We want a battery quadcopter for spraying crops, sold to spraying contractors. They work in crews of two from a pickup, on fields too wet or steep for a tractor. The tank should hold 35 litres. Make the airframe good for a 55 kg payload, because a bigger tank will follow. One battery has to carry a full 35 litre tank for 8 minutes. At the 55 kg payload I still want thrust of 1.8 times the all-up weight. Spray flow should reach 16 L/min in total, and the pilot must be able to change the drop size in flight. The filler needs at least 120 mm clear, as they pour from cans.

Ready to fly it must fit a 3.5 m square. Folded, it goes in a space 1.3 m wide, 1.2 m long and 0.95 m high. Two people lift it, so 60 kg at most with the battery in and the tank empty. One person folds it without tools, and it stands on its own feet meanwhile. It must refuse to start if an arm isn't locked. It takes the pack our customers already charge: 18S, 68.4 V, 30 Ah, 15 kg, 275 x 120 mm and 330 mm tall, swapped by hand. A groove 64 mm wide and 8 mm deep runs up each side from the bottom to 199 mm, 14 mm behind the middle. The plug faces down, 100 mm behind the middle and 261 mm up. It gets hosed down every evening and lives in fertiliser and pesticide.

We'll build 1,000 a year. We're a drone assembly shop and buy our parts in. We have no metal welders and no composites workshop, so don't count on either.

**Design reasoning**

**What the brief turns into**

The aircraft is budgeted at 35 kg plus the 15 kg pack. I size lift for 55 kg empty, as a first tally of pieces runs near that.

- Full payload: 55 + 55 = 110 kg, 1,079 N, or 270 N per rotor in a hover.
- Structural case: 600 N at any one rotor.
- Full 35 L tank: 90 kg, 883 N.

**Rotors, folding and spray: the options**

| Choice | Option | Result |
|---|---|---|
| Rotor | 1.20 m | Power rises by 1.47/1.20; 90 kg flies just under 8 min on 80% of the pack |
| | 1.68 m, filling the 3.5 m square | Arms grow about 150 mm; folded length about 1.27 m, over the limit |
| | **1.47 m** | 9.7 min; folded length about 1.06 m |
| Folding | Arms hang down | Arms of 734 to 760 mm, hinges only 474 to 592 mm above the floor |
| | **Arms swing beside the body** | Fits, if front and rear arms pass at different heights |
| Spray | Pressure nozzles | Drop size tied to flow |
| | **Spinning discs** | Speed sets the drops, the pump sets the flow |

Ideal hover power at 110 kg is 1,079^1.5 / √(2 × 1.2 × 6.79) = 8.8 kW. At an assumed 64% overall efficiency that is 13.7 kW, or 200 A. At 90 kg it is 148 A.

**Getting four arms past each other**

The hinges are 676 mm apart along the frame, so two folded arms on one side must overlap. I pitch the centre frame 10° nose up, which puts the front hinges 117 mm above the rear ones. Front arms fold above the side beams and rear arms below. With upright pins the front motors would stay that much higher. Leaning the pins 8° makes the front arms fall and the rear arms rise by 5°, which leaves the motors within 14 mm of one height.

**Hinge and lock**

- Bending at the hinge: 600 N × 0.76 m = 456 N m. Two bronze bushes, 47 mm apart at their middles, take 9.7 kN each, about 56 MPa.
- The 12 mm pin sees about 410 MPa in bending, so it is stainless 420 tempered to 800 MPa tensile strength.
- The leaning pin lets thrust push a front arm toward folding: 48.5 N m, plus 33.5 N m of motor reaction. At the striker, 71.5 mm out, that is 1.15 kN.
- The hook's load line runs through its own pivot, so this force cannot open it. A spring shuts it, and a thumb catch closes its mouth.
- Each hinge has two reed sensors in series, one for the arm and one for the lever. The flight controller arms only when all eight close.

**Arm and frame**

The arm is a bought carbon tube, 45 x 41 mm, cut and drilled by its supplier. At the sleeve's mouth it sees 600 × 674 / 2,781 mm³ = 145 MPa. The same tube in aluminium would weigh about 520 g against 300 g.

The frame is bolted, since we cannot weld. Side beams are 25 x 55 mm extrusions with a cable channel between two ribs. With both rotors of one side at full thrust a beam bends by about 480 N m, or 73 MPa at its load cell holes, and about 77 MPa at the cable hole on top, where 330 N m is left. Each hinge root has four M8 bolts of class 10.9, two of them running into the end cross beam. I estimate 9 kN on the worst bolt and set them to 15 kN.

**Rotor drive**

| | Needed | Available |
|---|---|---|
| Hover, 110 kg, about 1,900 rpm | 14.6 N m | 18 N m rated |
| 2,700 rpm, 545 N | 29.5 N m | 33.5 N m peak |

Drive is direct. Lift goes through the shaft's head into the lower 6003 bearing, which sits against a shoulder. The upper bearing floats on a wave washer.

Each blade pulls about 9 kN at 2,700 rpm (0.111 kg m × 283²). Across the eye, 26 x 13.8 mm of nylon carries it at 25 MPa on average; the peak beside the bush has yet to be worked out. Blades pivot on 10 mm shoulder screws, and O-rings press their washers so that they stay where they are folded. Diagonal rotors turn the same way, for yaw control.

**Liquid**

The tank drops between the beams with 5.5 mm each side and widens above them. It stands on four 750 N load cells, which weigh what is left. Its floor slopes to a sump at the front. Each of two 12 L/min pumps feeds one disc under a rear motor.

The 86 mm disc must spin up the liquid. At 8 L/min and about 110 W of shaft power it reaches √(110 / (0.133 × 0.043²)) = 669 rad/s, or 6,400 rpm. The full 15,000 rpm is available only up to about 1.4 L/min per disc. Finest drops and full flow exclude each other.

**Pieces and processes**

| Pieces | Material | Process | What it asks of the shape |
|---|---|---|---|
| Beams, motor mounts | 6061-T6 | Extruded, sawn, drilled | One section throughout |
| Hinge roots | A356 | Gravity die cast | Draft; faced and reamed fork |
| Sleeves, levers, leg sockets, motor bases and bells | A380 | Die cast | Thin ribs, turned or drilled seats |
| Skids, braces, stalks | 6061-T6 tube | Bent or sawn | Skid bends in one plane |
| Blade clamps | 7075-T6 | Milled | Two set-ups |
| Blades, spars | PA6-GF30 | Injection moulded in two shots | Neither shot much over 6 mm thick |
| Clips, tees, motor covers, battery guides | PA6-GF30 | Injection moulded | Ribs, draft |
| Nose, lower shell, rear cover | ASA | Injection moulded | 2.5 to 3 mm walls |
| Tank | HDPE | Rotationally moulded | 4 mm wall, wide radii |
| Decks, brackets | 5052 | Laser cut, bent | Flat blanks |
| Discs, feed rings | Acetal | Injection moulded | Draft |

Moulded blades also avoid composite lay-up.

**Bought parts**

Motor kits, speed controllers, pumps, atomizer motors, avionics, radars, camera, load cells, battery connector and fasteners are bought.

**Power, cables and hoses**

The pack slides down two guides onto a 350 A socket, and a springy latch holds it. Two copper bars feed a 10 mm² pair to each arm. Leads and hoses run through the hinges and inside the tubes. A loose coil in each tube holds 85 mm of slack, of which folding draws up to 65 mm. Foam seals the bay around bars and distribution board.

**Assembly and service**

1. Bolt beams, hinge roots and clips; add battery guides and landing gear.
2. Fit rear deck, socket, bars and board.
3. Build each arm on the bench, the rear ones with their atomizers; pin it in, then fit its lock.
4. Lower in the tank with its pumps; bolt down the load cells.
5. Fit the nose, rear cover, blades and pack.

A blade comes off with one screw. The tank lifts out after eight load cell bolts, with the nose and rear covers off and its hoses and plugs parted.

**Check against the brief**

- 35 L tank: about 35 L by its shape; to be tested by filling.
- 55 kg payload: to be tested. The stresses worked above are nominal and must be set against yield and, with notches, fatigue limits. Hard landings are not worked out yet, and the landing gear and other pieces in the load path need a static load test.
- 8 minutes with 35 L: 9.7 min calculated in a hover, or 9.2 with the spray gear drawing 8 A; to be tested. At 55 kg payload it is about 7 min.
- Thrust of 1.8 times weight: 4 × 545 / 1,079 = 2.0; to be tested, above all on a nearly empty pack, whose lower voltage limits rotor speed. A ratio of 1.8 takes about 2,550 rpm, so at least 57 V at 45 rpm/V, and 28 kW at the shafts, which at 57 V is over 490 A. The buyer must say whether the pack gives that.
- 16 L/min: about 19 L/min estimated through the hoses; to be tested.
- Drop size in flight: met by disc speed, within the limit above; drop sizes to be tested.
- 120 mm filler: met, 136 mm.
- 3.5 m square: met, 3.08 x 3.07 m.
- Folded space: met, about 1.1 m wide, 1.06 m long and 0.83 m high, against 1.3, 1.2 and 0.95 m. The skids set the length.
- 60 kg: not shown, with 50 kg budgeted but about 55 kg by a rough tally. That must be completed, cables and hoses included, and the aircraft weighed.
- Folding alone, without tools: to be tested. No step needs a tool, but the force that snaps an arm into its clip is not known yet. If it is too much for one person, the clip pad's lips must be cut back.
- Standing while folded: to be tested. With only the front arms folded, tank empty and pack out, I estimate the centre of mass 290 mm behind the middle and 580 mm up. Feet ending at 305 mm would leave 15 mm on level ground, so the skids reach far out at both ends and the rear feet end at 440 mm, which leaves 150 mm. A 20% slope, on which parking brakes are built to hold, takes 580 × 0.2 = 116 mm of that. Toward the front and the sides about 130 mm is left in the worst folding order, and the slope takes at most 107 mm. The front legs bend outward only below their brace, to clear the folded rear motors. The rear feet stand 129 mm outside the upper bend of their legs, so at 110 kg a leg is bent there by 35 N m, or 45 MPa. It has to be tried in every folding order, along and across the slope, pack in and out. Until then crews should fold the rear arms first and open them last, and leave the pack in on a slope.
- No start with an arm unlocked: to be tested. The eight sensors provide for it, but each hinge must be tried with its lever half open.
- Customer's pack, swapped by hand: drawn to the brief's sizes, but the fit is not shown. The guides leave 0.3 mm each side in the 64 mm groove, and the latch needs the pack's top at 295 mm, below its handle. The buyer has to confirm that height, the plug and the tolerances.
- Hosing and chemicals: to be tested. Avionics are IP67, but the motor bells are vented, so the windings and bearings get wet. The bearings are therefore bought as 6003-2RS, with rubber seals, and the stators with their windings cast in resin. Resin alters their cooling, so the 18 N m rating has to be tested with it.
- No metal welders or lay-up: met, as the frame is bolted and the carbon tubes come cut and drilled.
- 1,000 a year: open until suppliers' capacity and assembly time are worked out.

Moist nylon at the blade's neck is the part I trust least: an estimated 46 MPa at 2,700 rpm. Its creep and fatigue life must be calculated, and it gets a spin and fatigue test first.

design.py (build123d, millimetres) builds the pieces and their assembly, and ends with product, the parts list, where each made piece names the folder of its shop programs. Its other words: bodies: what moves as one, the first standing still; joins: how the copies of a body hold; joints: a tree, each at 0 in the pose drawn; stops: copies that meet at the end of a range; springs: their two ends; cables: drawn only; order: each copy with the way it comes from, and how far; show: about six seconds of the product at work; bends: pressed aside as the other moves; limbs: a latch, tab or flap that bends as part of its piece; yearly: how many are made in a year; spec: the ratings, loads, sizes and flows of such a product; drives: what moves each axis; tools: tool points with their payload; balances: it walks, flies, swims or balances. Part 1 of 5:

FILE: design.py
"""Agricultural spraying quadcopter with folding arms. +X is the aircraft's left, +Y its tail."""
import math
from collections import namedtuple
from functools import cache

from build123d import *


# Centre frame. Its own axes: origin midway between the side beams, Y along them.
FRAME_HEIGHT, FRAME_PITCH = 533, 10
FRAME_HALF_WIDTH = 182
BEAM_WIDTH, BEAM_HEIGHT, BEAM_LENGTH = 25, 55, 724
BEAM_WEB, BEAM_INNER_WEB, BEAM_FLANGE, BEAM_RIB = 2.5, 4, 5, (11, 13.5)
BEAM_TOP = BEAM_HEIGHT / 2
BEAM_X = FRAME_HALF_WIDTH - BEAM_WIDTH / 2
BAY_HALF_WIDTH = FRAME_HALF_WIDTH - BEAM_WIDTH
BOLT_ROWS = (-18, 18)
END_BEAM_Y, ROOT_TAIL_Y, CLIP_BOLT_Y = 347, 280, 118
ROOT_BOLT, ROOT_BOLT_HOLE = 8, 8.5  # class 10.9, set to 15 kN; full thrust pulls 9 kN on one
ROOT_DOWELS, ROOT_DOWEL_D, ROOT_DOWEL_LENGTH = [(ROOT_TAIL_Y, 0), (312, BOLT_ROWS[0])], 6, 10
CROSS_BEAM_TAPS = (-125, -55, 55, 125)
OUTER_WINDOW_Y, OUTER_WINDOW_D = 334, 28
INNER_WINDOW_Y, INNER_WINDOW_D, WINDOW_DEPTH = 316, 36, 11
TOP_WINDOW_Y, GROMMET_D, SMALL_GROMMET_D = 260, 18, 12

# Arm hinge. Its own axes: Z along the fold pin, X along the open arm, Y toward the lock lever.
PIVOT_OUT, PIVOT_Y = 41, 338
HINGE_LEAN = 8
HINGE_TWIST = FRAME_PITCH + HINGE_LEAN
ARM_SWEEP, ARM_FOLD = 38, 125
ARM_OFFSET, FRONT_ARM_LENGTH, REAR_ARM_LENGTH = 14, 734, 760
TUBE_D, TUBE_WALL, TUBE_START = 45, 2, 14
SLEEVE_D, SLEEVE_END, SLEEVE_BORE = 51.6, 86, 45.2
SLEEVE_SCREW_X, SLEEVE_BOSS = 70, 26.7
TONGUE_HALF, TONGUE_START, TONGUE_END = 29, -14, 40
COLLAR_R, COLLAR_Z, COLLAR_RELIEF = 19.5, 22.5, 30  # a collar backs each bush, and slopes away from the root's bolt heads
BUSH_D, BUSH_LENGTH, BUSH_FLANGE_D, BUSH_FLANGE, BUSH_SEAT = 17, 12, 22, 2.5, TONGUE_HALF - 0.8
PIN_D, PIN_PLAY, PIN_THREAD, PIN_THREAD_LENGTH, PIN_HEAD_AF, PIN_HEAD = 12, 0.04, 10, 17, 18, 5
CHEEK_INSIDE, CHEEK_OUTSIDE, CHEEK_R = 30.8, 36.8, 16
FACING_D, FACING_OFFSET = 80, 28  # the faced seats on the cheeks
ROOT_FLANGE, ROOT_WALL, ROOT_BLEND, ROOT_STOCK = 12, 6, 3, 1
ROOT_WINDOW = [(320, -11.5, 9.5), (357, -6, 6), (357, 6, 6), (320, 11.5, 9.5)]  # narrow where it passes between the bolts
STOP_Y = ARM_OFFSET + 26
TONGUE_FACE, STOP_SCREWS, SET_SCREW_LENGTH = STOP_Y - 0.6, [(33, -24), (33, 24)], 8  # two screws set the open arm against its lock
STRIKER = (48, 53)
LOCK_REACH, LOCK_PIN_D, DOWEL_LENGTH, LOCK_SWING = 18, 6, 36, 60
LOCK_ANGLE = math.degrees(math.atan2(STRIKER[1], STRIKER[0])) - 90
LEVER_PIVOT = (STRIKER[0] - LOCK_REACH * math.cos(math.radians(LOCK_ANGLE)), STRIKER[1] - LOCK_REACH * math.sin(math.radians(LOCK_ANGLE)))
LEVER_HALF, LEVER_STEP, LEVER_LENGTH, HANDLE_TOP = 12, 2, 116, -3
EAR_INSIDE, EAR_OUTSIDE = 12.6, 19
LEVER_REST, LEVER_REST_HALF = 46, 7  # a lug on the root, where the hook lies while the arm is folded
SPRING_WIRE, SPRING_R, SPRING_PITCH, SPRING_TURNS, SPRING_LEG, SPRING_HEADING = 1.6, 7.5, 1.65, 5, 22, 30
CATCH_SHEET, CATCH_FLOOR, CATCH_SWING, CATCH_PIN_D = 4, -7.8, 14, 5.5
CATCH_SPRING_X, CATCH_SPRING_SUNK = 38, 7
CATCH_SPRING_D, CATCH_SPRING_WIRE, CATCH_SPRING_LENGTH, CATCH_SPRING_FREE = 4, 0.5, 11.5, 14.5
SENSOR_X, SENSOR_THREAD, LOCK_MAGNET_AT = 10, 5, (-12.5, -8.5)  # one sensor reads the arm, another the lever
CLIP_STATION, CLIP_WIDTH, CLIP_R, CLIP_WALL, CLIP_FOOT = 236, 24, 26, 3.5, 4
LIMITER_RING = (6.4, 8, CLIP_FOOT)

# Arm end. Its own axes: origin where the shaft's axis meets the tube's, X outward, Z up the shaft.
MOUNT_START, MOUNT_END, TUBE_END = -135, 36, -30
DECK_Z, DECK_HALF, KEEL_Z, KEEL_HALF = 31, 46, -27.5, 22
PINCH_X, PINCH_Y, PINCH_Z, PINCH_SLIT, TWIST_SCREW_X = (-118, -82, -46), 31.5, -5, 3, -100
MOTOR_SCREWS = [(x, y) for x in (-24, 24) for y in (-28, 28)]
ESC_X, ESC_LENGTH, ESC_WIDTH, ESC_HEIGHT, ESC_FINS = -106, 56, 88, 28, 10
ESC_LEAD_X, ESC_LEAD_D = -94, 20
ESC_SCREWS = [(ESC_X + x, y) for x in (-21, 21) for y in (-32, 32)]
COVER_SCREW_X, COVER_SCREW_Z = -118, 22
KEEL_SCREWS = [(x, y) for x in (-33, -11) for y in (-17.5, 17.5)]
POD_WALL, POD_RIM, POD_START, POD_END, POD_R, CHIN_Z = 2.5, 38, -141, 82, 71, 10
MOTOR_D, BELL_RIM_Z, BELL_TOP_Z = 146, 74, 88
YOKE_BORE, YOKE_Z = 140, 40
STATOR_D, STATOR_SEAT_D, STATOR_Z, STATOR_STACK, STATOR_TEETH, MAGNETS = 133, 100, 40, 30, 36, 42
BEARING_BORE, BEARING_D, BEARING_WIDTH, BEARING_RACE_D, BEARING_GAP = 17, 35, 10, 22.8, 19.5  # 6003
LOWER_BEARING_Z = DECK_Z + 0.5
UPPER_BEARING_Z = LOWER_BEARING_Z + BEARING_WIDTH + BEARING_GAP
TOWER_TOP = UPPER_BEARING_Z + BEARING_WIDTH
BEARING_SLIDE, WAVE_HEIGHT = 0.03, 2  # the upper bearing floats on a wave washer
PILOT_D, PILOT_PLAY, PILOT_TOP = 26, 0.04, BELL_TOP_Z + 3  # centres the blade clamp on the bell
SHAFT_HEAD_D, SHAFT_HEAD, SHAFT_LENGTH, SHAFT_THREAD_DEPTH = 22, 3, 59, 16
HUB_SCREWS = [(x, y) for x in (-19, 19) for y in (-11, 11)]
CLAMP_LENGTH, CLAMP_WIDTH, CLAMP_FLOOR, CLAMP_BLOCK, CLAMP_PLATE = 136, 36, 11, 54, 6
BLADE_PIVOT, BLADE_PIN_D, BLADE_EYE_D, BLADE_EYE, BLADE_WASHER = 50, 10, 42, 13.8, 1
BLADE_BUSH_D, BLADE_BUSH_BORE, BLADE_BUSH_WAIST, BLADE_PIN_SEAT = 16, BLADE_PIN_D + 0.02, (14.5, 3), 3  # the screw's shoulder bears in plate and clamp
BLADE_GATE, SPAR_GATE, GATE_STUB = 4.4, 2.6, 0.1  # pads on the eyes, through which skin and spar are filled, and what trimming leaves on one
SPAR_STATIONS, SPAR_SKIN, SPAR_LEAST, SPAR_END = 10, 4, 2, (0.8, 0.89)  # its rear edge as a share of the chord, on the wing and at the neck
WASHER_RING = (BLADE_PIN_D + 0.4, CLAMP_WIDTH - 2, BLADE_WASHER)
FRICTION_D, FRICTION_CORD, FRICTION_GROOVE, FRICTION_DEPTH, BLADE_FLOAT = 24, 2, 2.5, 1.4, 0.2  # an O-ring, squeezed 20%, presses each blade's washers
FRICTION_TRACK = 24.9  # the groove's inner wall stretches the ring by 2%, so that it stays in when a blade is changed
CLAMP_GAP = round(BLADE_EYE + 2 * BLADE_WASHER + BLADE_FLOAT)
CLAMP_TOP = BELL_TOP_Z + CLAMP_FLOOR + CLAMP_GAP
BLADE_Z = CLAMP_TOP - BLADE_WASHER - BLADE_EYE / 2
ROTOR_D, BLADE_FOLD, BLADE_LEAD, STOW_TURN = 1470, 90, 100, 20
ROTOR_ANGLES = (85, 91, 93, 90)
# Blade stations: distance from the pivot, leading edge, chord, pitch angle, thickness, height.
# Moist, the neck bears 25 MPa in a hover and 46 at 2,700 rpm; the tip twists 1.5 degrees in a hover and is stable past 3,100 rpm.
BLADE_STATIONS = [(2, 18, 36, 0, 13.2, 0), (16, 18.5, 40, 0, 13.2, 0), (28, 19, 46, 4, 13.2, 0), (42, 20, 59, 10, 13, 0), (64, 22, 85, 15, 12.5, 0), (92, 25, 96, 16, 12, 0),
                  (135, 27, 96, 15, 11.5, 0), (230, 26, 83, 13, 10, 0), (350, 23, 67, 11.5, 8, -1), (480, 18, 53, 10, 6, -3),
                  (580, 13, 44, 9, 4.6, -6), (645, 7, 35, 8, 3.4, -9), (ROTOR_D / 2 - BLADE_PIVOT, -3, 22, 7, 2.4, -12)]

# Atomizer. Its own axes: origin on the stalk's axis under the motor cover, Z upright.
STALK_X, HOSE_X = -22, -2
STALK_D, STALK_WALL, STALK_LENGTH, STALK_GRIP, STALK_FLANGE = 20, 2, 112, 20, 4
SPRAY_BODY_D, SPRAY_BODY_Z, SPRAY_SCREW_R, SPRAY_FLANGE, VALVE_X = 44, -164, 24, 4, 31
SPRAY_SCREW_ANGLES, VALVE_HEIGHT, VALVE_BOSS = (45, 180, 315), 58, 6
HOSE_D, HOSE_BORE, BARB, ATOMIZER_HEIGHT = 10, 6.5, 14, 36
PLUG_D, PLUG_WAY_D, PLUG_DEPTH = 10, 11, 5  # sealed M8 plugs, IEC 61076-2-104, and the least hole on their way
FEED_D, FEED_NECK_D, FEED_END, FEED_FLANGE, FEED_WALL = 40, 29, -191, 3, 2.5
SPINDLE_D, FEED_SLIT, FEED_WAY, FEED_GASKET, FEED_GAP = 16, 0.8, 7, 1, 0.8
DISC_D, DISC_Z, DISC_HUB, DISC_VANES, DISC_SHAFT_D, DISC_FLAT = 86, -197, 12, 24, 6, 2.5

# Landing gear. Skid corners as (y, z) over the floor.
LEG_Y, LEG_INSET, LEG_SPLAY, LEG_SCREW_Y = 312, 9.5, 10.5, (-24, 24)
LEG_X = BEAM_X - LEG_INSET
SKID_D, SKID_WALL, SKID_BEND_R = 25, 2, 75
FOOT_D, FOOT_BORE, FOOT_LENGTH, FOOT_Y = 36, SKID_D - 0.7, 44, (-415, 418)  # far out, so that it stands in any folding order
SKID_CORNERS = [(-401, 250), (-610, FOOT_D / 2), (-265, FOOT_D / 2), (-148, 135), (82, 135), (199, FOOT_D / 2), (630, FOOT_D / 2)]  # the first clears the folded rear motors
LEG_KNEES = (70, 112)
LEG_SOCKET_D, LEG_SOCKET_DEPTH, LEG_FLANGE, LEG_GUSSET, LEG_BOLT_DEPTH = 34, 46, 6, 27, 34
BRACE_D, BRACE_WALL, BRACE_Z, BRACE_GAP = 22, 1.5, (305, 285), 17
TEE_WALL, TEE_LENGTH, TEE_REACH, TEE_SPLIT, TEE_WEB = 3.5, 56, 52, 0.15, 4
TEE_SCREWS, TEE_CROSS_BOLT = [(24, 26), (24, -19)], 40

# Tank, placed over the floor.
TANK_WALL, TANK_EDGE_R = 4, 10
TANK_HALF_WIDTH, TANK_WAIST = 188, 151.5
TANK_FRONT, TANK_REAR, TANK_BOTTOM, TANK_TOP = -280, 66, 320, 752
TANK_SLOPE = [(-150, TANK_BOTTOM), (-42, 354), (TANK_REAR, 450)]
NECK_AT, NECK_LEAN, NECK_D = (-78, -88, 793), 14, 144
LUGS, LUG_D, LUG_HALF, LUG_Z, LUG_TURN, HOOK_RAMP, CAP_SWING = 4, 153, 12, (-16, -10), 45, 2.2, 68  # bayonet
NECK_PLAY, DETENT_ROOT, DETENT_SWING = 1.2, -34, 7  # the neck strays by 0.7 on its radius as it is moulded
CAP_D, CAP_HEIGHT, CAP_BAND, CAP_STEP, CAP_WALL, CAP_SEAL, CAP_TURN = 164, 27, 15, 1, 3, 4, 215
CAP_TAB = [(55, -50), (112, -22), (118, -12), (118, 12), (112, 22), (55, 50)]
SEAL_RING = (NECK_D - 15, NECK_D + 2, 6)
CELL_X, CELL_Y, CELL_WIDTH, CELL_HEIGHT, BOSS_FLANGE = 172.5, (-170, 25), 16, 10, 2
CELL_BOLTS, CELL_REACH, CELL_WEB = (30, 44), 52, 5  # ahead of each tank bolt
SUMP_Y, SUMP_D, SUMP_BOSS, SUMP_THREAD, SUMP_PITCH, STRAINER_OUTLETS = -190, 25, 7, 20.955, 1.814, (50, 130)  # G1/2
SUMP_WASHER, SUMP_GAP, STRAINER_THREAD, STRAINER_DROP = (21, 30, 2), 1.6, 12, 18
PUMP_X, PUMP_Y, PUMP_AXIS, TRAY_Z, TRAY_FRONT, TRAY_REAR, TRAY_HALF = 56, -62, 36, 240, -128, 50, 98
PUMP_OUTLET, PUMP_SPINDLE = 80, Location((0, 0, PUMP_AXIS), (-90, 0, 0))
BRACKET_SHEET, BRACKET_BEND_R = 2, 3

# Battery, upright behind the tank: an 18S, 30 Ah pack.
PACK_WIDTH, PACK_DEPTH, PACK_SHOULDER, PACK_TOP, PACK_HEIGHT, PACK_Y, PACK_Z = 275, 120, 263, 295, 330, 212, 317
GUIDE_WIDTH, GUIDE_HEIGHT, GUIDE_DEPTH, GUIDE_WALL, GUIDE_FLOOR, GUIDE_TOP = 64, 92, 27, 3, 4, 516
GUIDE_KEY, GUIDE_TAPER, GUIDE_LEAD = 14, (8, 4), 22  # off the pack's middle, so that it enters one way only; guides and grooves taper to catch 8 mm
PLUG_Y, PLUG_Z = 312, 578
LATCH_WIDTH, LATCH_WALL, LATCH_FOOT, LATCH_BITE, LATCH_SWING, LATCH_SCREW_X = 64, 3, 4, 4, 3.6, (-11, 11)

# Covers and what they hold, on the centre frame's axes; posts, radar and camera are placed over the floor.
NOSE_WALL, NOSE_EDGE_R = 3, 5
NOSE_PROFILE = [(-290, 146), (-400, 100), (-528, 11), (-440, -100)]
POST_AT, POST_WIDTH, POST_CORNER_R, POST_HOLE, POST_WALL = (161, -298, 723), 27, 7, 35, 2
SHELL_Z, SHELL_RIM, SHELL_WALL = -40, -28, 2.5
LEDGE, NOSE_SCREWS = 4.2, [(-150, -380), (-45, -468), (45, -468), (150, -380)]
DAMPERS, DAMPER_HEIGHT = [(-92, -410), (-68, -442), (68, -442), (92, -410)], 15
PLATE = 3
REAR_DECK_Z = BEAM_TOP + PLATE
REAR_WALL, REAR_EDGE_R, REAR_SPACER = 2.5, 5, 60
REAR_SPACERS = [(-80, 386), (-72, 293), (72, 293), (80, 386)]
BULKHEAD_X, SEAL_WIDTH, SEAL_SHEET, SEAL_SQUEEZE, COMB_Y, COMB_TOP = 90, 8, 4, 1.3, (316, 421), 60  # the sealed bay round bus bars and board
SOCKET_WINDOW, SOCKET_SHOULDER = ((-36.5, 36.5), (286.5, 314.5)), ((-43, 43), (282, 321))
DECK_Y = (277, 434)
REAR_OUTLINE = [(143, DECK_Y[0]), (143, 180), (167, 180), (167, 238), (219, 293), (215, 335), (120, DECK_Y[1])]
REAR_DECK_SCREW_Y, DECK_CABLE_HOLE = (296, 355), (110, 411)
BUS_Y, BUS_Z, BUS_LENGTH, BUS_WIDTH, BUS_THICKNESS = (338, 363), 44, 120, 16, 5
BUS_POSTS, BUS_LUGS = (-12, 12), (-52, -32, 32, 52)
PALM, POWER_LUG_END, FEED_LUG_END, LUG_SPLAY = 1, (21, 0, 3.6), (9.5, 0, 13), 30
BOARD_Y, BOARD_LENGTH, BOARD_WIDTH, BOARD_THICKNESS, BOARD_SPACER = 400, 150, 48, 1.6, 8
BOARD_HOLES = [(-70, -19), (-70, 19), (0, 19), (70, 19), (70, -19)]
BOARD_OUTLETS = {"inlet": (2.5, -17), "trunk": (22, -17), "pump": (33, -6), "atomizer": (33, 5), "radar": (16, 9), "lock": (33, 17)}
POWER_D, TRUNK_D, DRIVE_D, SIGNAL_D, LINK_D = 7, 5, 4, 3, 2  # cables
BAY_WAYS = {"front plus": (BUS_Y[0], POWER_D), "front minus": (BUS_Y[1] + 14, POWER_D), "rear plus": (BUS_Y[0] - 14, POWER_D), "rear minus": (BUS_Y[1], POWER_D),
            "trunk": (350.5, TRUNK_D), "pump": (394, DRIVE_D), "atomizer": (402, DRIVE_D), "radar": (409, SIGNAL_D), "lock": (415.5, SIGNAL_D)}  # where each leaves the bay
RADAR_WIDTH, RADAR_DEPTH, RADAR_HEIGHT, RADAR_AT = 52, 50, 58, (-424, 524)
CAMERA_D, CAMERA_AT = 42, (-405, 470)

# Metric screws: pitch, clearance hole, key size; heads and nuts as (across, high).
PITCH = {3: 0.5, 4: 0.7, 5: 0.8, 6: 1, 8: 1.25, 10: 1.5}
CLEAR = {3: 3.4, 4: 4.5, 5: 5.5, 6: 6.6, 8: 9, 10: 11}
KEY = {3: 2.5, 4: 3, 5: 4, 6: 5, 8: 6}
CAP_HEAD = {3: 5.5, 4: 7, 5: 8.5, 6: 10, 8: 13}
BUTTON_HEAD = {3: (5.7, 1.65, 2), 4: (7.6, 2.2, 2.5), 5: (9.5, 2.75, 3), 6: (10.5, 3.3, 4)}
LOCKNUT = {3: (5.5, 2.4, 4), 4: (7, 3.2, 5), 5: (8, 4.7, 6.2), 6: (10, 5.2, 7), 8: (13, 6.8, 9.2), 10: (16, 8.4, 11.4)}
PIVOT_WASHER, SHAFT_WASHER, DISC_WASHER, COVER_WASHER = (20, 2), (23, 4), (9, 0.8), (7, 1)  # captive on their nuts and screws

PRESS, LEAD_IN = 0.02, 0.5
SIDES = (1, -1)
ABOVE = (Align.CENTER, Align.CENTER, Align.MIN)
BELOW = (Align.CENTER, Align.CENTER, Align.MAX)
FRAME = Location((0, 0, FRAME_HEIGHT), (-FRAME_PITCH, 0, 0))


def sin(angle):
    return math.sin(math.radians(angle))


def cos(angle):
    return math.cos(math.radians(angle))


def tan(angle):
    return math.tan(math.radians(angle))


def polar(r, angle, centre=(0, 0)):
    return (centre[0] + r * cos(angle), centre[1] + r * sin(angle))


def point(place, *xyz):
    return (place * Pos(*xyz)).position


def heading(place, *xyz):
    return point(place, *xyz) - place.position


def both_sides(half):
    """A closed outline from its half on +X."""
    return [*half, *[(-x, y) for x, y in reversed(half) if x]]


def outline(corners, plane=Plane.XY, r=0):
    """A face through the corners, rounded by r, or by a corner's own third number."""
    points, ends, edges = [Vector(c[:2]) for c in corners], [], []
    for corner, before, p, after in zip(corners, points[-1:] + points, points, points[1:] + points[:1]):
        radius = corner[2] if len(corner) > 2 else r
        a, b = (before - p).normalized(), (after - p).normalized()
        half = a.get_angle(b) / 2
        ends.append((p + a * (radius / tan(half)), p + b * (radius / tan(half))))
        if radius:
            edges.append(Edge.make_tangent_arc(ends[-1][0], -a, ends[-1][1]))
    face = Face(Wire(edges + [Edge.make_line(a[1], b[0]) for a, b in zip(ends, ends[1:] + ends[:1])]))
    return plane * (face if face.normal_at().Z > 0 else -face)


def turned(profile, mode=Mode.ADD):
    """A revolve of (radius, z) corners about Z."""
    revolve(outline(profile, Plane.XZ), Axis.Z, mode=mode)


def inset_corners(corners, by):
    """The same outline, with every side moved inward."""
    points = [Vector(c[:2]) for c in corners]
    sides = [(b - a).normalized() for a, b in zip(points, points[1:] + points[:1])]
    up = Vector(0, 0, math.copysign(1, sum(a.cross(b).Z for a, b in zip(points, points[1:] + points[:1]))))
    moved = []
    for corner, p, a, b in zip(corners, points, sides[-1:] + sides, sides):
        p += up.cross(a + b) * (by / (1 + a.dot(b)))
        moved.append((p.X, p.Y, *[max(r - by * math.copysign(1, a.cross(b).dot(up)), 0.3) for r in corner[2:]]))
    return moved


def drafted(corners, z0, z1, angle):
    """A prism on the corners at z0 whose sides lean in by the angle on the way to z1."""
    head = inset_corners(corners, abs(z1 - z0) * tan(angle))
    return Solid.make_loft([outline(c, Plane.XY.offset(z)).outer_wire() for c, z in ((corners, z0), (head, z1))], ruled=True)


def peg(at, d, z0, z1, angle=1, mode=Mode.ADD):
    """A round boss or cored hole, d across at z0, that narrows by the draft angle toward z1; at one place or a list of them."""
    with Locations(*[Plane((*spot, z0), z_dir=(0, 0, z1 - z0)) for spot in (at if isinstance(at, list) else [at])]):
        Cone(d / 2, d / 2 - abs(z1 - z0) * tan(angle), abs(z1 - z0), align=ABOVE, mode=mode)


def block(x, y, z, mode=Mode.ADD):
    """A box between two values on each axis."""
    with Locations((min(x), min(y), min(z))):
        Box(abs(x[1] - x[0]), abs(y[1] - y[0]), abs(z[1] - z[0]), align=Align.MIN, mode=mode)


def oblong(x, y):
    return [(x[0], y[0]), (x[1], y[0]), (x[1], y[1]), (x[0], y[1])]


def facet(a, b, c, outward):
    """The plane through three corners, facing the outward way."""
    normal = (Vector(b) - Vector(a)).cross(Vector(c) - Vector(a))
    return Plane(a, z_dir=normal if normal.dot(Vector(outward)) > 0 else -normal)


def trim(planes, inset=0, mirrored=True):
    """Cuts away what lies beyond each plane, and beyond its twin on the other side of the aircraft."""
    for plane in planes:
        o, n = plane.origin, plane.z_dir
        for side in SIDES if mirrored and abs(n.X) > 1e-6 else (1,):
            split(bisect_by=Plane((side * o.X, o.Y, o.Z), z_dir=(side * n.X, n.Y, n.Z)).offset(-inset), keep=Keep.BOTTOM)


Bore = namedtuple("Bore", "at along d depth kind", defaults=["drill"])


def drill(bores):
    """Drilled, reamed and tapped holes. A "blind tap" has its core hole three pitches deeper; a "pointed" one shows the drill's point."""
    sizes = [(b, b.d, b.depth) for b in bores] + [(b, b.d - PITCH[b.d], b.depth + 3 * PITCH[b.d]) for b in bores if b.kind == "blind tap"]
    add([Solid.make_cylinder(d / 2, depth, Plane(b.at, z_dir=b.along)) for b, d, depth in sizes], mode=Mode.SUBTRACT)
    for b in bores:
        if b.kind == "pointed":
            add(Solid.make_cone(b.d / 2, 0, b.d / 2 / tan(59), Plane(b.at, z_dir=b.along).offset(b.depth)), mode=Mode.SUBTRACT)


def mirrored(piece, about=Plane.YZ):
    with BuildPart() as other:
        add(mirror(piece, about, mode=Mode.PRIVATE))
    return other.part


# ---------------------------------------------------------------- Centre frame

BEAM_OUTLINE = oblong((-BEAM_WIDTH / 2, BEAM_WIDTH / 2), (-BEAM_TOP, BEAM_TOP))
GUIDE_SEATS = [Location(Plane((side * BAY_HALF_WIDTH, PACK_Y + GUIDE_KEY, GUIDE_TOP), x_dir=(0, -side, 0), z_dir=(-side, 0, 0))) for side in SIDES]
GUIDE_SCREWS = [(x, y) for x in (-14, 14) for y in (-29, -16.5)]


def side_beam_section(side):
    """Two ribs back the bolts, and the cables run between them"""
    x, top = (side * (BEAM_INNER_WEB - BEAM_WIDTH / 2), side * (BEAM_WIDTH / 2 - BEAM_WEB)), BEAM_TOP - BEAM_FLANGE
    with BuildSketch() as section:
        add(outline(BEAM_OUTLINE, r=2))
        for z in ((-top, -BEAM_RIB[1]), (-BEAM_RIB[0], BEAM_RIB[0]), (BEAM_RIB[1], top)):
            add(outline(oblong(x, z), r=1), mode=Mode.SUBTRACT)
    return section.face()


def side_beam_bores(side):
    face, inward, outward = side * BEAM_WIDTH / 2, (-side, 0, 0), (side, 0, 0)
    guide = FRAME.inverse() * GUIDE_SEATS[0]
    bores = [Bore((0, TOP_WINDOW_Y, BEAM_TOP), (0, 0, -1), GROMMET_D, BEAM_TOP - BEAM_RIB[0] + 2, "blind")]
    for end in SIDES:
        bores += [Bore((face, end * y, z), inward, d, BEAM_WIDTH) for y, d in ((END_BEAM_Y, ROOT_BOLT_HOLE), (ROOT_TAIL_Y, ROOT_BOLT_HOLE), (CLIP_BOLT_Y, CLEAR[6])) for z in BOLT_ROWS]
        bores += [Bore((face, end * y, end * z), inward, ROOT_DOWEL_D + 0.1, BEAM_WEB + 0.5) for y, z in ROOT_DOWELS]
        bores += [Bore((face, end * OUTER_WINDOW_Y, 0), inward, OUTER_WINDOW_D, BEAM_WEB + 1, "pointed"),
                  Bore((-face, end * INNER_WINDOW_Y, 0), outward, INNER_WINDOW_D, WINDOW_DEPTH, "pointed")]
        bores += [Bore((0, end * LEG_Y + y, -BEAM_TOP), (0, 0, 1), 5, BEAM_FLANGE, "tap") for y in LEG_SCREW_Y]
    bores += [Bore((side * (CELL_X - BEAM_X), y - ahead, BEAM_TOP), (0, 0, -1), CLEAR[5], BEAM_HEIGHT) for y in CELL_Y for ahead in CELL_BOLTS]
    bores += [Bore((0, y, BEAM_TOP), (0, 0, -1), 4, BEAM_FLANGE, "tap") for y in REAR_DECK_SCREW_Y]
    return bores + [Bore((-face, *tuple(point(guide, *at, 0))[1:]), outward, 4, BEAM_INNER_WEB, "tap") for at in GUIDE_SCREWS]


def side_beam(side):
    with BuildPart() as beam:
        extrude(Plane.XZ * side_beam_section(side), BEAM_LENGTH / 2, both=True)
        drill(side_beam_bores(side))
    return beam.part


def make_left_beam():
    return side_beam(1)


def make_right_beam():
    return side_beam(-1)


def end_taps(d, depth):
    return [Bore((side * BAY_HALF_WIDTH, 0, z), (-side, 0, 0), d, depth, "blind tap") for side in SIDES for z in BOLT_ROWS]


CROSS_BEAM_BORES = end_taps(ROOT_BOLT, 26) + [Bore((x, 0, -BEAM_TOP), (0, 0, 1), 4, 9, "blind tap") for x in CROSS_BEAM_TAPS]
MIDDLE_BEAM_BORES = end_taps(6, 19) + [Bore((x, BEAM_WIDTH / 2, BOLT_ROWS[1]), (0, -1, 0), 5, 17, "blind tap") for x in LATCH_SCREW_X]


def cross_beam_section():
    """A box with a screw bead under each flange"""
    x, z, bead = BEAM_WIDTH / 2 - BEAM_WEB, BEAM_TOP - BEAM_WEB, 7
    half = [(bead, bead - BOLT_ROWS[1], 6), (bead, -z), (x, -z), (x, z), (bead, z), (bead, BOLT_ROWS[1] - bead, 6)]
    with BuildSketch() as section:
        add(outline(BEAM_OUTLINE, r=2))
        add(outline([*half, *[(-c[0], *c[1:]) for c in reversed(half)]], r=1.2), mode=Mode.SUBTRACT)
    return section.face()


def cross_beam(bores):
    with BuildPart() as beam:
        extrude(Plane.YZ * cross_beam_section(), BAY_HALF_WIDTH, both=True)
        drill(bores)
    return beam.part


def make_cross_beam():
    return cross_beam(CROSS_BEAM_BORES)


def make_middle_beam():
    return cross_beam(MIDDLE_BEAM_BORES)


def make_battery_guide():
    """A ribbed rail with a tapered head, which runs in the groove of the pack"""
    x, wall, middle = GUIDE_WIDTH / 2, GUIDE_WALL, -GUIDE_HEIGHT / 2
    head = [(x, -GUIDE_LEAD), (x - GUIDE_TAPER[0], 0)]
    with BuildPart() as guide:
        add(drafted([(*c, 4.5) for c in both_sides([(x, -GUIDE_HEIGHT), *head])], 0, GUIDE_DEPTH, 1))
        for half in ([(x, -GUIDE_HEIGHT), (x, middle + wall / 2)], [(x, middle - wall / 2), *head]):
            add(drafted(inset_corners([(*c, 4.5) for c in both_sides(half)], wall), GUIDE_FLOOR, GUIDE_DEPTH, -1), mode=Mode.SUBTRACT)
        trim([facet((0, -GUIDE_LEAD, GUIDE_DEPTH), (1, -GUIDE_LEAD, GUIDE_DEPTH), (0, 0, GUIDE_DEPTH - GUIDE_TAPER[1]), (0, 0, 1))])
        drill([Bore((*at, 0), (0, 0, 1), CLEAR[4], GUIDE_FLOOR) for at in GUIDE_SCREWS])
    return guide.part


LATCH_SEAT = FRAME * Pos(0, CLIP_BOLT_Y + BEAM_WIDTH / 2, BOLT_ROWS[1])
LATCH_Y, LATCH_ROOT_Z, LATCH_HOOK_Z = PACK_Y - PACK_DEPTH / 2 - 0.7, point(LATCH_SEAT, 0, 0, 9).Z, PACK_Z + PACK_TOP + 0.1
LATCH_BORES = [Bore(point(LATCH_SEAT, x, LATCH_FOOT + 0.3, 0), heading(LATCH_SEAT, 0, -1, 0), CLEAR[5], LATCH_FOOT + 0.6) for x in LATCH_SCREW_X]


@cache
def latch_moulding():
    """A springy tongue whose square hook lies over the pack. The pack presses it aside by its ramp; about 10 N on the tab frees it"""
    def on_beam(y, z, *r):
        return (*tuple(point(LATCH_SEAT, 0, y, z))[1:], *r)
    y, back, tip, z, foot = LATCH_Y, LATCH_Y - LATCH_WALL, PACK_Y - PACK_DEPTH / 2 + LATCH_BITE, LATCH_HOOK_Z, LATCH_FOOT + 0.05
    arm = LATCH_ROOT_Z - LATCH_WALL - 0.5
    profile = [on_beam(0, 9), on_beam(0, -22), on_beam(foot, -22), (on_beam(foot, 6)[0], arm, 0.8), (y, arm, 4), (y, z, 0.5), (tip, z), (tip, z + LATCH_WALL), (y, z + LATCH_WALL + 2), (y, z + 20, 8),
               (y - 8, z + 37, 1.5), (back - 7.7, z + 35.5, 1.5), (back, z + 19, 8), (back, LATCH_ROOT_Z, 2)]
    with BuildPart() as latch:
        for side in SIDES:
            add(Plane.YZ * drafted(profile, 0, side * LATCH_WIDTH / 2, 0.55))
            add(Plane.YZ * drafted([on_beam(2, -21), (y - 2, arm + 1), on_beam(2, 7)], 0, side * LATCH_WALL / 2, 2))
            add(Plane.YZ * drafted([(y - 1, z + 2), (tip - 0.1, z + 2), (tip - 0.1, z + LATCH_WALL), (y - 1, z + 19)], 0, side * 1.5, 2))
    return latch.part


def make_battery_latch():
    with BuildPart() as latch:
        add(latch_moulding())
        drill(LATCH_BORES)
    return latch.part


# ---------------------------------------------------------------- Arm hinges

ON_PIVOT = Location((PIVOT_OUT, 0, 0), (0, 0, ARM_SWEEP))
ALONG_BEAM = Location((0, 0, 0), (-HINGE_TWIST, 0, 0)) * Pos(0, -PIVOT_Y, 0) * Location(Plane.YZ)
WALL_Y = STOP_Y + ROOT_WALL
WALL_FOOT = ((WALL_Y * sin(ARM_SWEEP) - PIVOT_OUT) / cos(ARM_SWEEP), WALL_Y)
LOCK_SENSOR_AT = (LEVER_PIVOT[0] + LOCK_MAGNET_AT[0], LEVER_PIVOT[1] + LOCK_MAGNET_AT[1])
ROOT_BORES = ([Bore(point(ON_PIVOT, x, WALL_Y, z), heading(ON_PIVOT, 0, -1, 0), d, ROOT_WALL, "tap") for x, z, d in [(SENSOR_X, 0, SENSOR_THREAD), *[(*at, 6) for at in STOP_SCREWS]]]
              + [Bore(point(ON_PIVOT, *LOCK_SENSOR_AT, -EAR_OUTSIDE), (0, 0, 1), SENSOR_THREAD, EAR_OUTSIDE - EAR_INSIDE, "tap")])


def lug_outline(a, b, centre, r):
    """A lug that rises from the corners a and b to a round end."""
    def touch(corner, way):
        dx, dy = corner[0] - centre[0], corner[1] - centre[1]
        return polar(r, math.degrees(math.atan2(dy, dx) + way * math.acos(r / math.hypot(dx, dy))), centre)
    with BuildSketch() as lug:
        with BuildLine():
            flanks = Polyline(touch(a, -1), a, b, touch(b, 1))
            TangentArc(touch(b, 1), touch(a, -1), tangent=flanks % 1)
        make_face()
    return lug.face()


def root_ear():
    return ON_PIVOT * lug_outline((4, WALL_Y), (TONGUE_END, WALL_Y), LEVER_PIVOT, 8.5)


@cache
def root_casting():
    """A fork on a flange. X points away from the side beam, Z along the fold pin."""
    fork = [(*tuple(point(ON_PIVOT, x, y))[:2], r) for x, y, r in ((-4, -CHEEK_R, 30), (TONGUE_END, -CHEEK_R, 6), (TONGUE_END, WALL_Y, 0), (*WALL_FOOT, 0))]
    edge, tail = BEAM_TOP - 1, ROOT_TAIL_Y - 10
    with BuildPart() as channel:
        extrude(ON_PIVOT * outline(oblong((-90, 90), (-90, STOP_Y))), CHEEK_OUTSIDE, both=True)
        trim([Plane((ROOT_FLANGE, 0, 0), z_dir=(-1, 0, 0)), *[Plane((ROOT_FLANGE, 0, side * (TONGUE_HALF + 0.5)), z_dir=(-tan(1), 0, side)) for side in SIDES]], mirrored=False)
        fillet(channel.faces().sort_by(Axis.X)[0].edges(), ROOT_BLEND)
    with BuildPart() as ear:
        extrude(root_ear(), EAR_OUTSIDE + 2, dir=(0, 0, 1))
        trim([Plane((33, 0, EAR_OUTSIDE), z_dir=(-tan(1), 0, 1)), Plane((33, 0, EAR_INSIDE), z_dir=(-tan(1), 0, -1))], mirrored=False)
    with BuildPart() as root:
        extrude(outline([(0, -41.5), (ROOT_FLANGE, -41), (ROOT_FLANGE, -31, 14), *fork]), CHEEK_OUTSIDE + 2, both=True)
        trim([Plane((0, 0, side * (CHEEK_OUTSIDE + 1.6)), z_dir=(tan(1), 0, side)) for side in SIDES], mirrored=False)
        add(channel.part, mode=Mode.SUBTRACT)
        add(ALONG_BEAM * drafted([(tail, -edge, 8), (300, -edge, 20), (314, -46), (END_BEAM_Y, -edge), (END_BEAM_Y, edge), (tail, edge, 8)], 0, ROOT_FLANGE, 3))
        add([ear.part, mirrored(ear.part, Plane.XY)])
        rest = oblong((TONGUE_END - 1, LEVER_REST), (-LEVER_REST_HALF, LEVER_REST_HALF))
        add(ON_PIVOT * (Plane.XZ * drafted(rest, -WALL_Y, 4 - WALL_Y, 3)))
        with Locations(ALONG_BEAM):
            add(drafted(ROOT_WINDOW, 0, ROOT_FLANGE, -3), mode=Mode.SUBTRACT)
        extrude(root.faces().sort_by(Axis.X)[0], ROOT_STOCK)
    return root.part


def flange_bores(hand):
    bolts = [(y, z, ROOT_BOLT_HOLE, "drill") for y in (END_BEAM_Y, ROOT_TAIL_Y) for z in BOLT_ROWS]
    spots = [(point(ALONG_BEAM, y, z, 0), *hole) for y, z, *hole in bolts + [(*at, ROOT_DOWEL_D - PRESS, "ream") for at in ROOT_DOWELS]]
    return [Bore((0, at.Y, hand * at.Z), (1, 0, 0), d, ROOT_FLANGE, kind) for at, d, kind in spots]


def handed_casting(hand):
    return root_casting() if hand > 0 else mirrored(root_casting(), Plane.XY)


def hinge_root(hand):
    """The forks of both hands are machined alike, since they take the same lever."""
    with BuildPart() as root:
        add(handed_casting(hand))
        split(bisect_by=Plane.YZ, keep=Keep.TOP)
        with Locations(ON_PIVOT):
            for side in SIDES:
                drill([Bore((0, -FACING_OFFSET, side * CHEEK_INSIDE), (0, 0, -side), FACING_D, 4), Bore((0, -FACING_OFFSET, side * CHEEK_OUTSIDE), (0, 0, side), FACING_D, 4)])
            drill([Bore((*at, CHEEK_OUTSIDE), (0, 0, -1), d, 2 * CHEEK_OUTSIDE) for at, d in (((0, 0), PIN_D), (LEVER_PIVOT, LOCK_PIN_D - PRESS))])
            for side in SIDES:
                peg((0, 0), PIN_D + 2 * LEAD_IN, side * CHEEK_OUTSIDE, side * (CHEEK_OUTSIDE - 1), 45, Mode.SUBTRACT)
        drill(ROOT_BORES + flange_bores(hand))
    return root.part


def make_left_hinge_root():
    return hinge_root(1)


def make_right_hinge_root():
    return hinge_root(-1)


ALONG_TUBE = Location(Plane((0, ARM_OFFSET, 0), x_dir=(0, 1, 0), z_dir=(1, 0, 0)))
SLEEVE_PARTING = Plane((0, ARM_OFFSET, 0), x_dir=(1, 0, 0), z_dir=(0, 1, 0))
HARNESS_WAY = [(12.5, -11.5, 3), (34.2, -11.5, 10), (34.2, 11.5, 10), (12.5, 11.5, 3)]
ARM_MAGNET_D, LOCK_MAGNET_D, MAGNET_HEIGHT = 5, 3, 2
SLEEVE_BORES = ([Bore((SENSOR_X, TONGUE_FACE + 0.5, 0), (0, -1, 0), ARM_MAGNET_D + 0.1, MAGNET_HEIGHT + 0.5, "blind")]
                + [Bore((SLEEVE_SCREW_X, ARM_OFFSET, side * SLEEVE_BOSS), (0, 0, -side), 4, 5, "tap") for side in SIDES])


def harness_way(grown=0):
    return Plane.YZ * drafted(inset_corners(HARNESS_WAY, -grown), TONGUE_START, TUBE_START, -0.6)


@cache
def sleeve_casting():
    """A socket for the arm tube, on a tongue that is ribbed like a star."""
    face, rib, middle = 1 - CHEEK_R - ARM_OFFSET, 1.3, 15
    with BuildPart() as pockets:
        for sx, sz in [(x, z) for x in SIDES for z in SIDES]:
            top = 25 if sx > 0 else COLLAR_Z
            for corners in ([(2.9, rib), (22, rib), (22, 23)], [(rib, 3.4), (rib, top), (top - 4.7, top)]):
                add(SLEEVE_PARTING * drafted([(middle + sx * x, sz * z, 1.8) for x, z in corners], face - 0.5, -9, 3))
        extrude(lug_outline((13.5, ARM_OFFSET), (-13.5, ARM_OFFSET), (0, 0), 12), 30, both=True, mode=Mode.SUBTRACT)
        for side in SIDES:
            for corners, floor in (([(12, 5), (36.5, 5), (36.5, 21.5), (12, 25)], 5), (oblong((-7, 8.5), (14.5, 25.5)), -2)):
                add(SLEEVE_PARTING * drafted([(x, side * z, 2.5) for x, z in corners], STOP_Y - ARM_OFFSET + 0.5, floor, 2))
        with Locations(ALONG_TUBE * Pos(0, 0, TUBE_START - 4)):
            Cylinder(SLEEVE_D / 2, 40, align=ABOVE, mode=Mode.SUBTRACT)
    with BuildPart() as ear:
        extrude(lug_outline((TONGUE_END + 1.2, 30), (64, 30), STRIKER, 6), EAR_OUTSIDE, dir=(0, 0, 1))
        trim([Plane((0, STOP_Y, EAR_OUTSIDE - 0.5), z_dir=(0, tan(1.5), 1)), Plane((0, STOP_Y, EAR_INSIDE), z_dir=(0, tan(1.5), -1))])
    y0, heel = face + ARM_OFFSET, ARM_OFFSET - (COLLAR_R + TONGUE_START) / tan(COLLAR_RELIEF)
    with BuildPart() as collar:
        extrude(outline([(TONGUE_START, ARM_OFFSET), (-COLLAR_R, heel), (0.5 - COLLAR_R, -COLLAR_R, 18), (7, -COLLAR_R, 18), (middle, y0)]), TONGUE_HALF + 1)
        trim([Plane((0, ARM_OFFSET, COLLAR_Z), z_dir=(0, -tan(1.5), -1))])
    with BuildPart() as sleeve:
        extrude(outline([(TONGUE_START, ARM_OFFSET), (TONGUE_START + 1, y0, 9), (TONGUE_END - 0.7, y0), (TONGUE_END, ARM_OFFSET), (TONGUE_END - 0.7, TONGUE_FACE),
                         (6, TONGUE_FACE)]), TONGUE_HALF + 1, both=True)
        add([collar.part, mirrored(collar.part, Plane.XY)])
        trim([Plane((0, ARM_OFFSET, side * (TONGUE_HALF + 0.2)), z_dir=(0, way * tan(1), side)) for side in SIDES for way in SIDES])
        with Locations(ALONG_TUBE * Pos(0, 0, TUBE_START - 4)):
            Cylinder(SLEEVE_D / 2, SLEEVE_END - TUBE_START + 4, align=ABOVE)
        add([ear.part, mirrored(ear.part, Plane.XY)])
        for side in SIDES:
            peg((SLEEVE_SCREW_X, ARM_OFFSET), 10, side * SLEEVE_BORE / 2, side * SLEEVE_BOSS, 10)
        add(pockets.part, mode=Mode.SUBTRACT)
        with Locations(ALONG_TUBE):
            peg((0, 0), SLEEVE_BORE - 0.8, SLEEVE_END, TUBE_START - 0.8, 0.6, Mode.SUBTRACT)
        add(harness_way(), mode=Mode.SUBTRACT)
        for side in SIDES:
            peg((0, 0), BUSH_D - 1, side * (TONGUE_HALF + 1), 0, 1.5, Mode.SUBTRACT)
    return sleeve.part


def make_arm_sleeve():
    with BuildPart() as sleeve:
        add(sleeve_casting())
        with Locations(ALONG_TUBE * Pos(0, 0, SLEEVE_END)):
            Cylinder(SLEEVE_BORE / 2, SLEEVE_END - TUBE_START, align=BELOW, mode=Mode.SUBTRACT)
            Cone(SLEEVE_BORE / 2, SLEEVE_BORE / 2 + 1, 1, align=BELOW, mode=Mode.SUBTRACT)
        drill([Bore((0, 0, TONGUE_HALF), (0, 0, -1), BUSH_D, 2 * TONGUE_HALF), Bore((*STRIKER, 20), (0, 0, -1), LOCK_PIN_D - PRESS, 40)])
        drill([Bore((0, 0, side * BUSH_SEAT), (0, 0, side), BUSH_FLANGE_D + 1, 2) for side in SIDES])
        drill(SLEEVE_BORES)
    return sleeve.part


PIN_SHANK = 2 * CHEEK_OUTSIDE - 0.6
PIN_RELIEF_D, PIN_RELIEF = 7.7, 3


def make_pivot_pin():
    r, tip = (PIN_D - PIN_PLAY) / 2, -PIN_SHANK - PIN_THREAD_LENGTH
    with BuildPart() as pin:
        with BuildSketch():
            RegularPolygon(PIN_HEAD_AF / 2, 6, major_radius=False)
        extrude(amount=PIN_HEAD)
        turned([(0, 0), (12, 0), (12, PIN_HEAD - 2), (PIN_HEAD_AF / 2 - 0.5, PIN_HEAD), (0, PIN_HEAD)], Mode.INTERSECT)
        turned([(0, 0), (r, 0), (r, 0.5 - PIN_SHANK), (r - 0.5, -PIN_SHANK), (PIN_RELIEF_D / 2, -PIN_SHANK), (PIN_RELIEF_D / 2, -PIN_SHANK - PIN_RELIEF),
                (PIN_THREAD / 2, -PIN_SHANK - PIN_RELIEF), (PIN_THREAD / 2, tip + 1.2), (PIN_THREAD / 2 - 1.2, tip), (0, tip)])
    return pin.part


HEEL_R, HEEL_REACH = 2.5, 22  # the lever's open stop
HEEL_ANGLE = 180 - LOCK_SWING + math.degrees(math.asin((LEVER_PIVOT[1] - WALL_Y - HEEL_R) / HEEL_REACH))
BITE, BED = LOCK_REACH + LOCK_PIN_D / 2, LOCK_PIN_D / 2


def hook(reach, aside, *r):
    """A corner of lever or catch, measured from the pivot toward the striker, and across that line."""
    return (*polar(aside, LOCK_ANGLE + 90, polar(reach, LOCK_ANGLE)), *r)


CATCH_PIVOT, CATCH_Z = hook(LOCK_REACH, 14), CATCH_FLOOR - 0.1 - CATCH_SHEET
CATCH_SPRING_SEAT = (CATCH_SPRING_X, HANDLE_TOP - CATCH_SPRING_SUNK, CATCH_Z + CATCH_SHEET / 2)
LEVER_BORES = [Bore((0, 0, LEVER_HALF), (0, 0, -1), LOCK_PIN_D + 0.1, 2 * LEVER_HALF), Bore((*CATCH_PIVOT, CATCH_FLOOR), (0, 0, 1), 4, LEVER_STEP - 1.5 - CATCH_FLOOR, "tap"),
               Bore((*LOCK_MAGNET_AT, -LEVER_HALF), (0, 0, 1), LOCK_MAGNET_D + 0.1, MAGNET_HEIGHT, "blind"),
               Bore((CATCH_SPRING_X, HANDLE_TOP, CATCH_SPRING_SEAT[2]), (0, -1, 0), CATCH_SPRING_D + 0.3, CATCH_SPRING_SUNK, "blind")]

@cache
def lever_casting():
    """A hook whose load line runs through its pivot, with a handle that lies beside the tube. The striker lifts it by its ramp, and its tip draws the arm in."""
    def seat(along):
        return polar(along, SPRING_HEADING, polar(SPRING_R + SPRING_WIRE / 2 - 0.1, SPRING_HEADING - 90))
    handle = [hook(BITE, -3.5), hook(BITE + 0.9, -7, 0.8), (26, -22, 3), (32, -12.4, 4), (54, -12.4, 4), (66, -23, 4), (102, -23, 6), (LEVER_LENGTH, -13, 2),
              (LEVER_LENGTH - 3, -9, 2), (100, -17.5, 6), (72, -16, 6), (58, HANDLE_TOP, 6), (30, HANDLE_TOP)]
    with BuildPart() as web:
        add(drafted([hook(13, BED, 1), hook(BITE, BED, 2), *handle, (27, 5.5, 4), (2, 6.5), (-2, -3)], LEVER_STEP, -LEVER_HALF - 2, 1))
        add(drafted(oblong((CATCH_SPRING_X + 4, LEVER_LENGTH + 1), (-30, 10)), -LEVER_HALF, -LEVER_HALF - 2, -20), mode=Mode.SUBTRACT)
        add(drafted(oblong((-10, CATCH_SPRING_X - 4), (-30, 10)), -LEVER_HALF, -LEVER_HALF - 2, -20), mode=Mode.SUBTRACT)
        recess = [hook(BITE, -12), hook(BITE, 8), (27.5, -7.5, 2), (32, 0), (32, 10), (-10, 10), (-10, -20)]
        add(drafted(inset_corners(recess, -0.2), CATCH_FLOOR, -LEVER_HALF - 2, -1), mode=Mode.SUBTRACT)
    with BuildPart() as lever:
        add(web.part)
        add(drafted([hook(15, BED), hook(BITE, BED, 2), *handle, (27.5, 2.5), seat(SPRING_LEG + 1), seat(9)], LEVER_STEP, LEVER_HALF, 1))
        for end, d, floor in ((polar(HEEL_REACH, HEEL_ANGLE), 2 * HEEL_R, CATCH_FLOOR), (LOCK_MAGNET_AT, LOCK_MAGNET_D + 4, -LEVER_HALF)):
            angle = math.degrees(math.atan2(end[1], end[0]))
            add(drafted([polar(4.5, angle + side * 90) for side in SIDES] + [polar(2, angle - side * 90, end) for side in SIDES], LEVER_STEP, CATCH_FLOOR, 1))
            peg(end, d, LEVER_STEP, floor)
        peg((0, 0), 15, LEVER_STEP, CATCH_FLOOR)
        peg((0, 0), 10, CATCH_FLOOR, -LEVER_HALF)
        peg((0, 0), 2 * SPRING_R - SPRING_WIRE - 1, LEVER_STEP, LEVER_HALF)
        cores = [(24, -15), (30.5, -8.5), (47, -8), (57, -9.5)]
        add(drafted([(6.5, -2.5, 2), (17.5, -6, 2), (17.5, 3.5, 2), (6.5, 3.5, 2)], CATCH_FLOOR, CATCH_FLOOR + 1.5, 10), mode=Mode.SUBTRACT)
        peg((CATCH_PIVOT[0], CATCH_PIVOT[1] - 2.3), 9, LEVER_STEP - 1.5, LEVER_HALF, -2.5, Mode.SUBTRACT)
        peg([(0, 0), *cores], 4.6, LEVER_STEP, LEVER_HALF, -2.5, Mode.SUBTRACT)
        peg([(0, 0), *cores], 4.6, LEVER_STEP, -LEVER_HALF, -2, Mode.SUBTRACT)
    return lever.part


def make_lock_lever():
    with BuildPart() as lever:
        add(lever_casting())
        drill(LEVER_BORES)
    return lever.part


def make_safety_catch():
    """It shuts the hook's mouth behind the striker. The thumb presses its tail down before the fingers can lift the handle."""
    pad = CATCH_SPRING_SEAT[1] + CATCH_SPRING_LENGTH
    stop = point(Pos(*CATCH_PIVOT) * Rot(0, 0, CATCH_SWING), 31, HANDLE_TOP - 0.15 - CATCH_PIVOT[1])
    jaw = [hook(12.5, 18, 5), hook(9.7, 6, 6), hook(9.7, -4, 4), hook(11.5, -10.5, 1.5), hook(14.5, -10.5, 1), hook(LOCK_REACH + 0.5, -4.2), hook(LOCK_REACH + 0.5, -BED - 0.3),
           hook(LOCK_REACH - BED - 0.3, -BED - 0.3, 2), hook(LOCK_REACH - BED - 0.3, BED + 1, 2), hook(BITE + 0.2, BED + 1), hook(BITE, 8.5)]
    tail = [(26, -6.8, 3), (30, pad, 2), (CATCH_SPRING_X + 4, pad, 4), (stop.X, stop.Y), (59, 10, 2), (56, 13, 2), (46, 8, 6), (30, 7, 10)]
    with BuildPart() as catch:
        extrude(outline(jaw + tail), CATCH_SHEET)
        drill(CATCH_BORES)
    return catch.part


CATCH_BORES = [Bore((*CATCH_PIVOT, CATCH_SHEET), (0, 0, -1), CATCH_PIN_D + 0.1, CATCH_SHEET)]


def make_catch_spring():
    return ring(CATCH_SPRING_D - 2 * CATCH_SPRING_WIRE, CATCH_SPRING_D, CATCH_SPRING_LENGTH)


SPRING_Z = LEVER_STEP + SPRING_WIRE / 2 + 0.1
SPRING_ANGLE = math.degrees(math.asin((LEVER_PIVOT[1] - WALL_Y - 0.4 * SPRING_WIRE) / math.hypot(SPRING_R, SPRING_LEG)) - math.atan2(SPRING_R, SPRING_LEG))
SPRING_WRAP = 360 * SPRING_TURNS + SPRING_HEADING - SPRING_ANGLE
SPRING_TIPS = [(*polar(-SPRING_LEG, SPRING_ANGLE, polar(SPRING_R, SPRING_ANGLE - 90)), SPRING_Z),
               (*polar(SPRING_LEG, SPRING_HEADING, polar(SPRING_R, SPRING_HEADING - 90)), SPRING_Z + SPRING_PITCH * SPRING_WRAP / 360)]


def make_lock_spring():
    """A torsion spring on the lever's hub"""
    with BuildPart() as spring:
        with BuildLine() as wire:
            turns = Rot(0, 0, SPRING_ANGLE - 90) * Edge.make_helix(SPRING_PITCH, SPRING_PITCH * SPRING_WRAP / 360, SPRING_R, (0, 0, SPRING_Z))
            Line(SPRING_TIPS[0], turns @ 0)
            add(turns)
            Line(turns @ 1, SPRING_TIPS[1])
        with BuildSketch(Plane(SPRING_TIPS[0], z_dir=(*polar(1, SPRING_ANGLE), 0))):
            Circle(SPRING_WIRE / 2)
        sweep(path=wire.wire())
    return spring.part


FOLD_SPLAY = 90 + ARM_SWEEP - ARM_FOLD
CLIP_X = PIVOT_OUT + ARM_OFFSET / cos(FOLD_SPLAY) + CLIP_STATION * tan(FOLD_SPLAY)
ON_CLIP = Location(Plane.XZ.offset(CLIP_STATION))
CLIP_MOUTH = 61
CLIP_BOLTS = [point(ON_CLIP.inverse() * ALONG_BEAM, CLIP_BOLT_Y, z, 0) for z in BOLT_ROWS]
CLIP_FOOT_SPAN, CLIP_FOOT_END, CLIP_TOP = (44.5, 93), -40, 97


@cache
def make_left_arm_clip():
    """A fork on a ribbed strut that takes the folded arm. X points away from the side beam."""
    half, lean, outer = CLIP_WIDTH / 2, CLIP_WIDTH / 2 * tan(1), CLIP_R + CLIP_WALL
    strut = [(-1, 44), (11, 34), (41.5, -13.5), (CLIP_X, 0), (CLIP_X + 4, 28), (56, 36), (5, CLIP_TOP), (-1, CLIP_TOP)]
    cells = [[(4.1, 94.5), (4.1, 61.5), (20.5, 74.5)], [(4.1, 58.5), (4.1, 45.5), (36, 56.5), (22.5, 72.3)], [(4.5, 43), (13, 36), (49.5, 40.3), (38, 53.8)],
             [(15.5, 33), (25, 18), (41.5, 15), (48.5, 23.5), (61, 29.8), (52, 36.8)], [(26.7, 15), (37.8, -2.5), (40, 12.5)]]
    with BuildPart() as ring:
        turned([(0, -half), (outer - lean, -half), (outer, 0), (outer - lean, half), (0, half)])
    with BuildPart() as clip:
        add(Pos(CLIP_X, 0) * ring.part)
        for side in SIDES:
            add(drafted(strut, 0, side * half, 1))
        for side in SIDES:
            peg((CLIP_X, 0), 2 * CLIP_R, 0, side * half, -1, Mode.SUBTRACT)
            add(drafted([(CLIP_X, 0), polar(45, -CLIP_MOUTH, (CLIP_X, 0)), (CLIP_X + 60, 0), polar(45, CLIP_MOUTH, (CLIP_X, 0))], 0, side * half, -1), mode=Mode.SUBTRACT)
            add([drafted([(*c, 0.8) for c in cell], side * 1.5, side * half, -1) for cell in cells], mode=Mode.SUBTRACT)
        add(drafted(oblong((-1, CLIP_FOOT + 0.04), CLIP_FOOT_SPAN), -half, CLIP_FOOT_END, 0.55))
        split(bisect_by=Plane.YZ, keep=Keep.TOP)
        for at in CLIP_BOLTS:
            with Locations(Plane(at, z_dir=(1, 0, 0))):
                Cylinder((LIMITER_RING[1] - 2 * PRESS) / 2, CLIP_FOOT + 1, align=ABOVE, mode=Mode.SUBTRACT)
    return clip.part


def make_right_arm_clip():
    return mirrored(make_left_arm_clip(), Plane.XZ)


def make_clip_pad():
    with BuildPart() as pad:
        with BuildSketch():
            Circle(CLIP_R)
            Circle(TUBE_D / 2, mode=Mode.SUBTRACT)
            add(outline([(0, 0), polar(45, -CLIP_MOUTH), (60, 0), polar(45, CLIP_MOUTH)]), mode=Mode.SUBTRACT)
        extrude(amount=CLIP_WIDTH / 2, both=True)
    return pad.part


# ---------------------------------------------------------------- Motor mounts, motors and rotors

MOUNT_BORES = ([Bore((*at, DECK_Z), (0, 0, -1), 5, 5, "tap") for at in MOTOR_SCREWS]
               + [Bore((*at, DECK_Z), (0, 0, -1), 4, 5, "tap") for at in ESC_SCREWS]
               + [Bore((x, PINCH_Y, PINCH_Z), (0, 0, 1), CLEAR[5], 5, "blind") for x in PINCH_X]
               + [Bore((x, PINCH_Y, PINCH_Z), (0, 0, 1), 5, 15, "tap") for x in PINCH_X]
               + [Bore((*at, KEEL_Z), (0, 0, 1), 4, 4.5, "tap") for at in KEEL_SCREWS]
               + [Bore((COVER_SCREW_X, side * DECK_HALF, COVER_SCREW_Z), (0, -side, 0), 4, 5, "tap") for side in SIDES]
               + [Bore((TWIST_SCREW_X, 0, KEEL_Z), (0, 0, 1), 5, 6, "tap"), Bore((STALK_X, 0, KEEL_Z), (0, 0, 1), SMALL_GROMMET_D, 7), Bore((HOSE_X - 1, 0, KEEL_Z), (0, 0, 1), 15, 8)]
               + [Bore((0, 0, DECK_Z), (0, 0, -1), SHAFT_HEAD_D + 3, 13), Bore((ESC_LEAD_X, 0, DECK_Z), (0, 0, -1), ESC_LEAD_D, 13)])


def mount_section():
    """A ring with a deck above it, a keel below it and an ear on one side for the pinch screws"""
    with BuildSketch() as section:
        Circle(TUBE_D / 2 + 3.5)
        add(outline(both_sides([(15, 20), (17, DECK_Z - 5), (DECK_HALF - 5, DECK_Z - 5), (DECK_HALF - 5, 17), (DECK_HALF, 17), (DECK_HALF, DECK_Z)]), r=1))
        add(outline(both_sides([(KEEL_HALF, KEEL_Z), (KEEL_HALF, KEEL_Z + 4.5)]), r=1))
        add(outline(oblong((20, PINCH_Y + 5.5), (PINCH_Z, 10)), r=1))
        Circle(TUBE_D / 2 + 0.05, mode=Mode.SUBTRACT)
    return section.face()
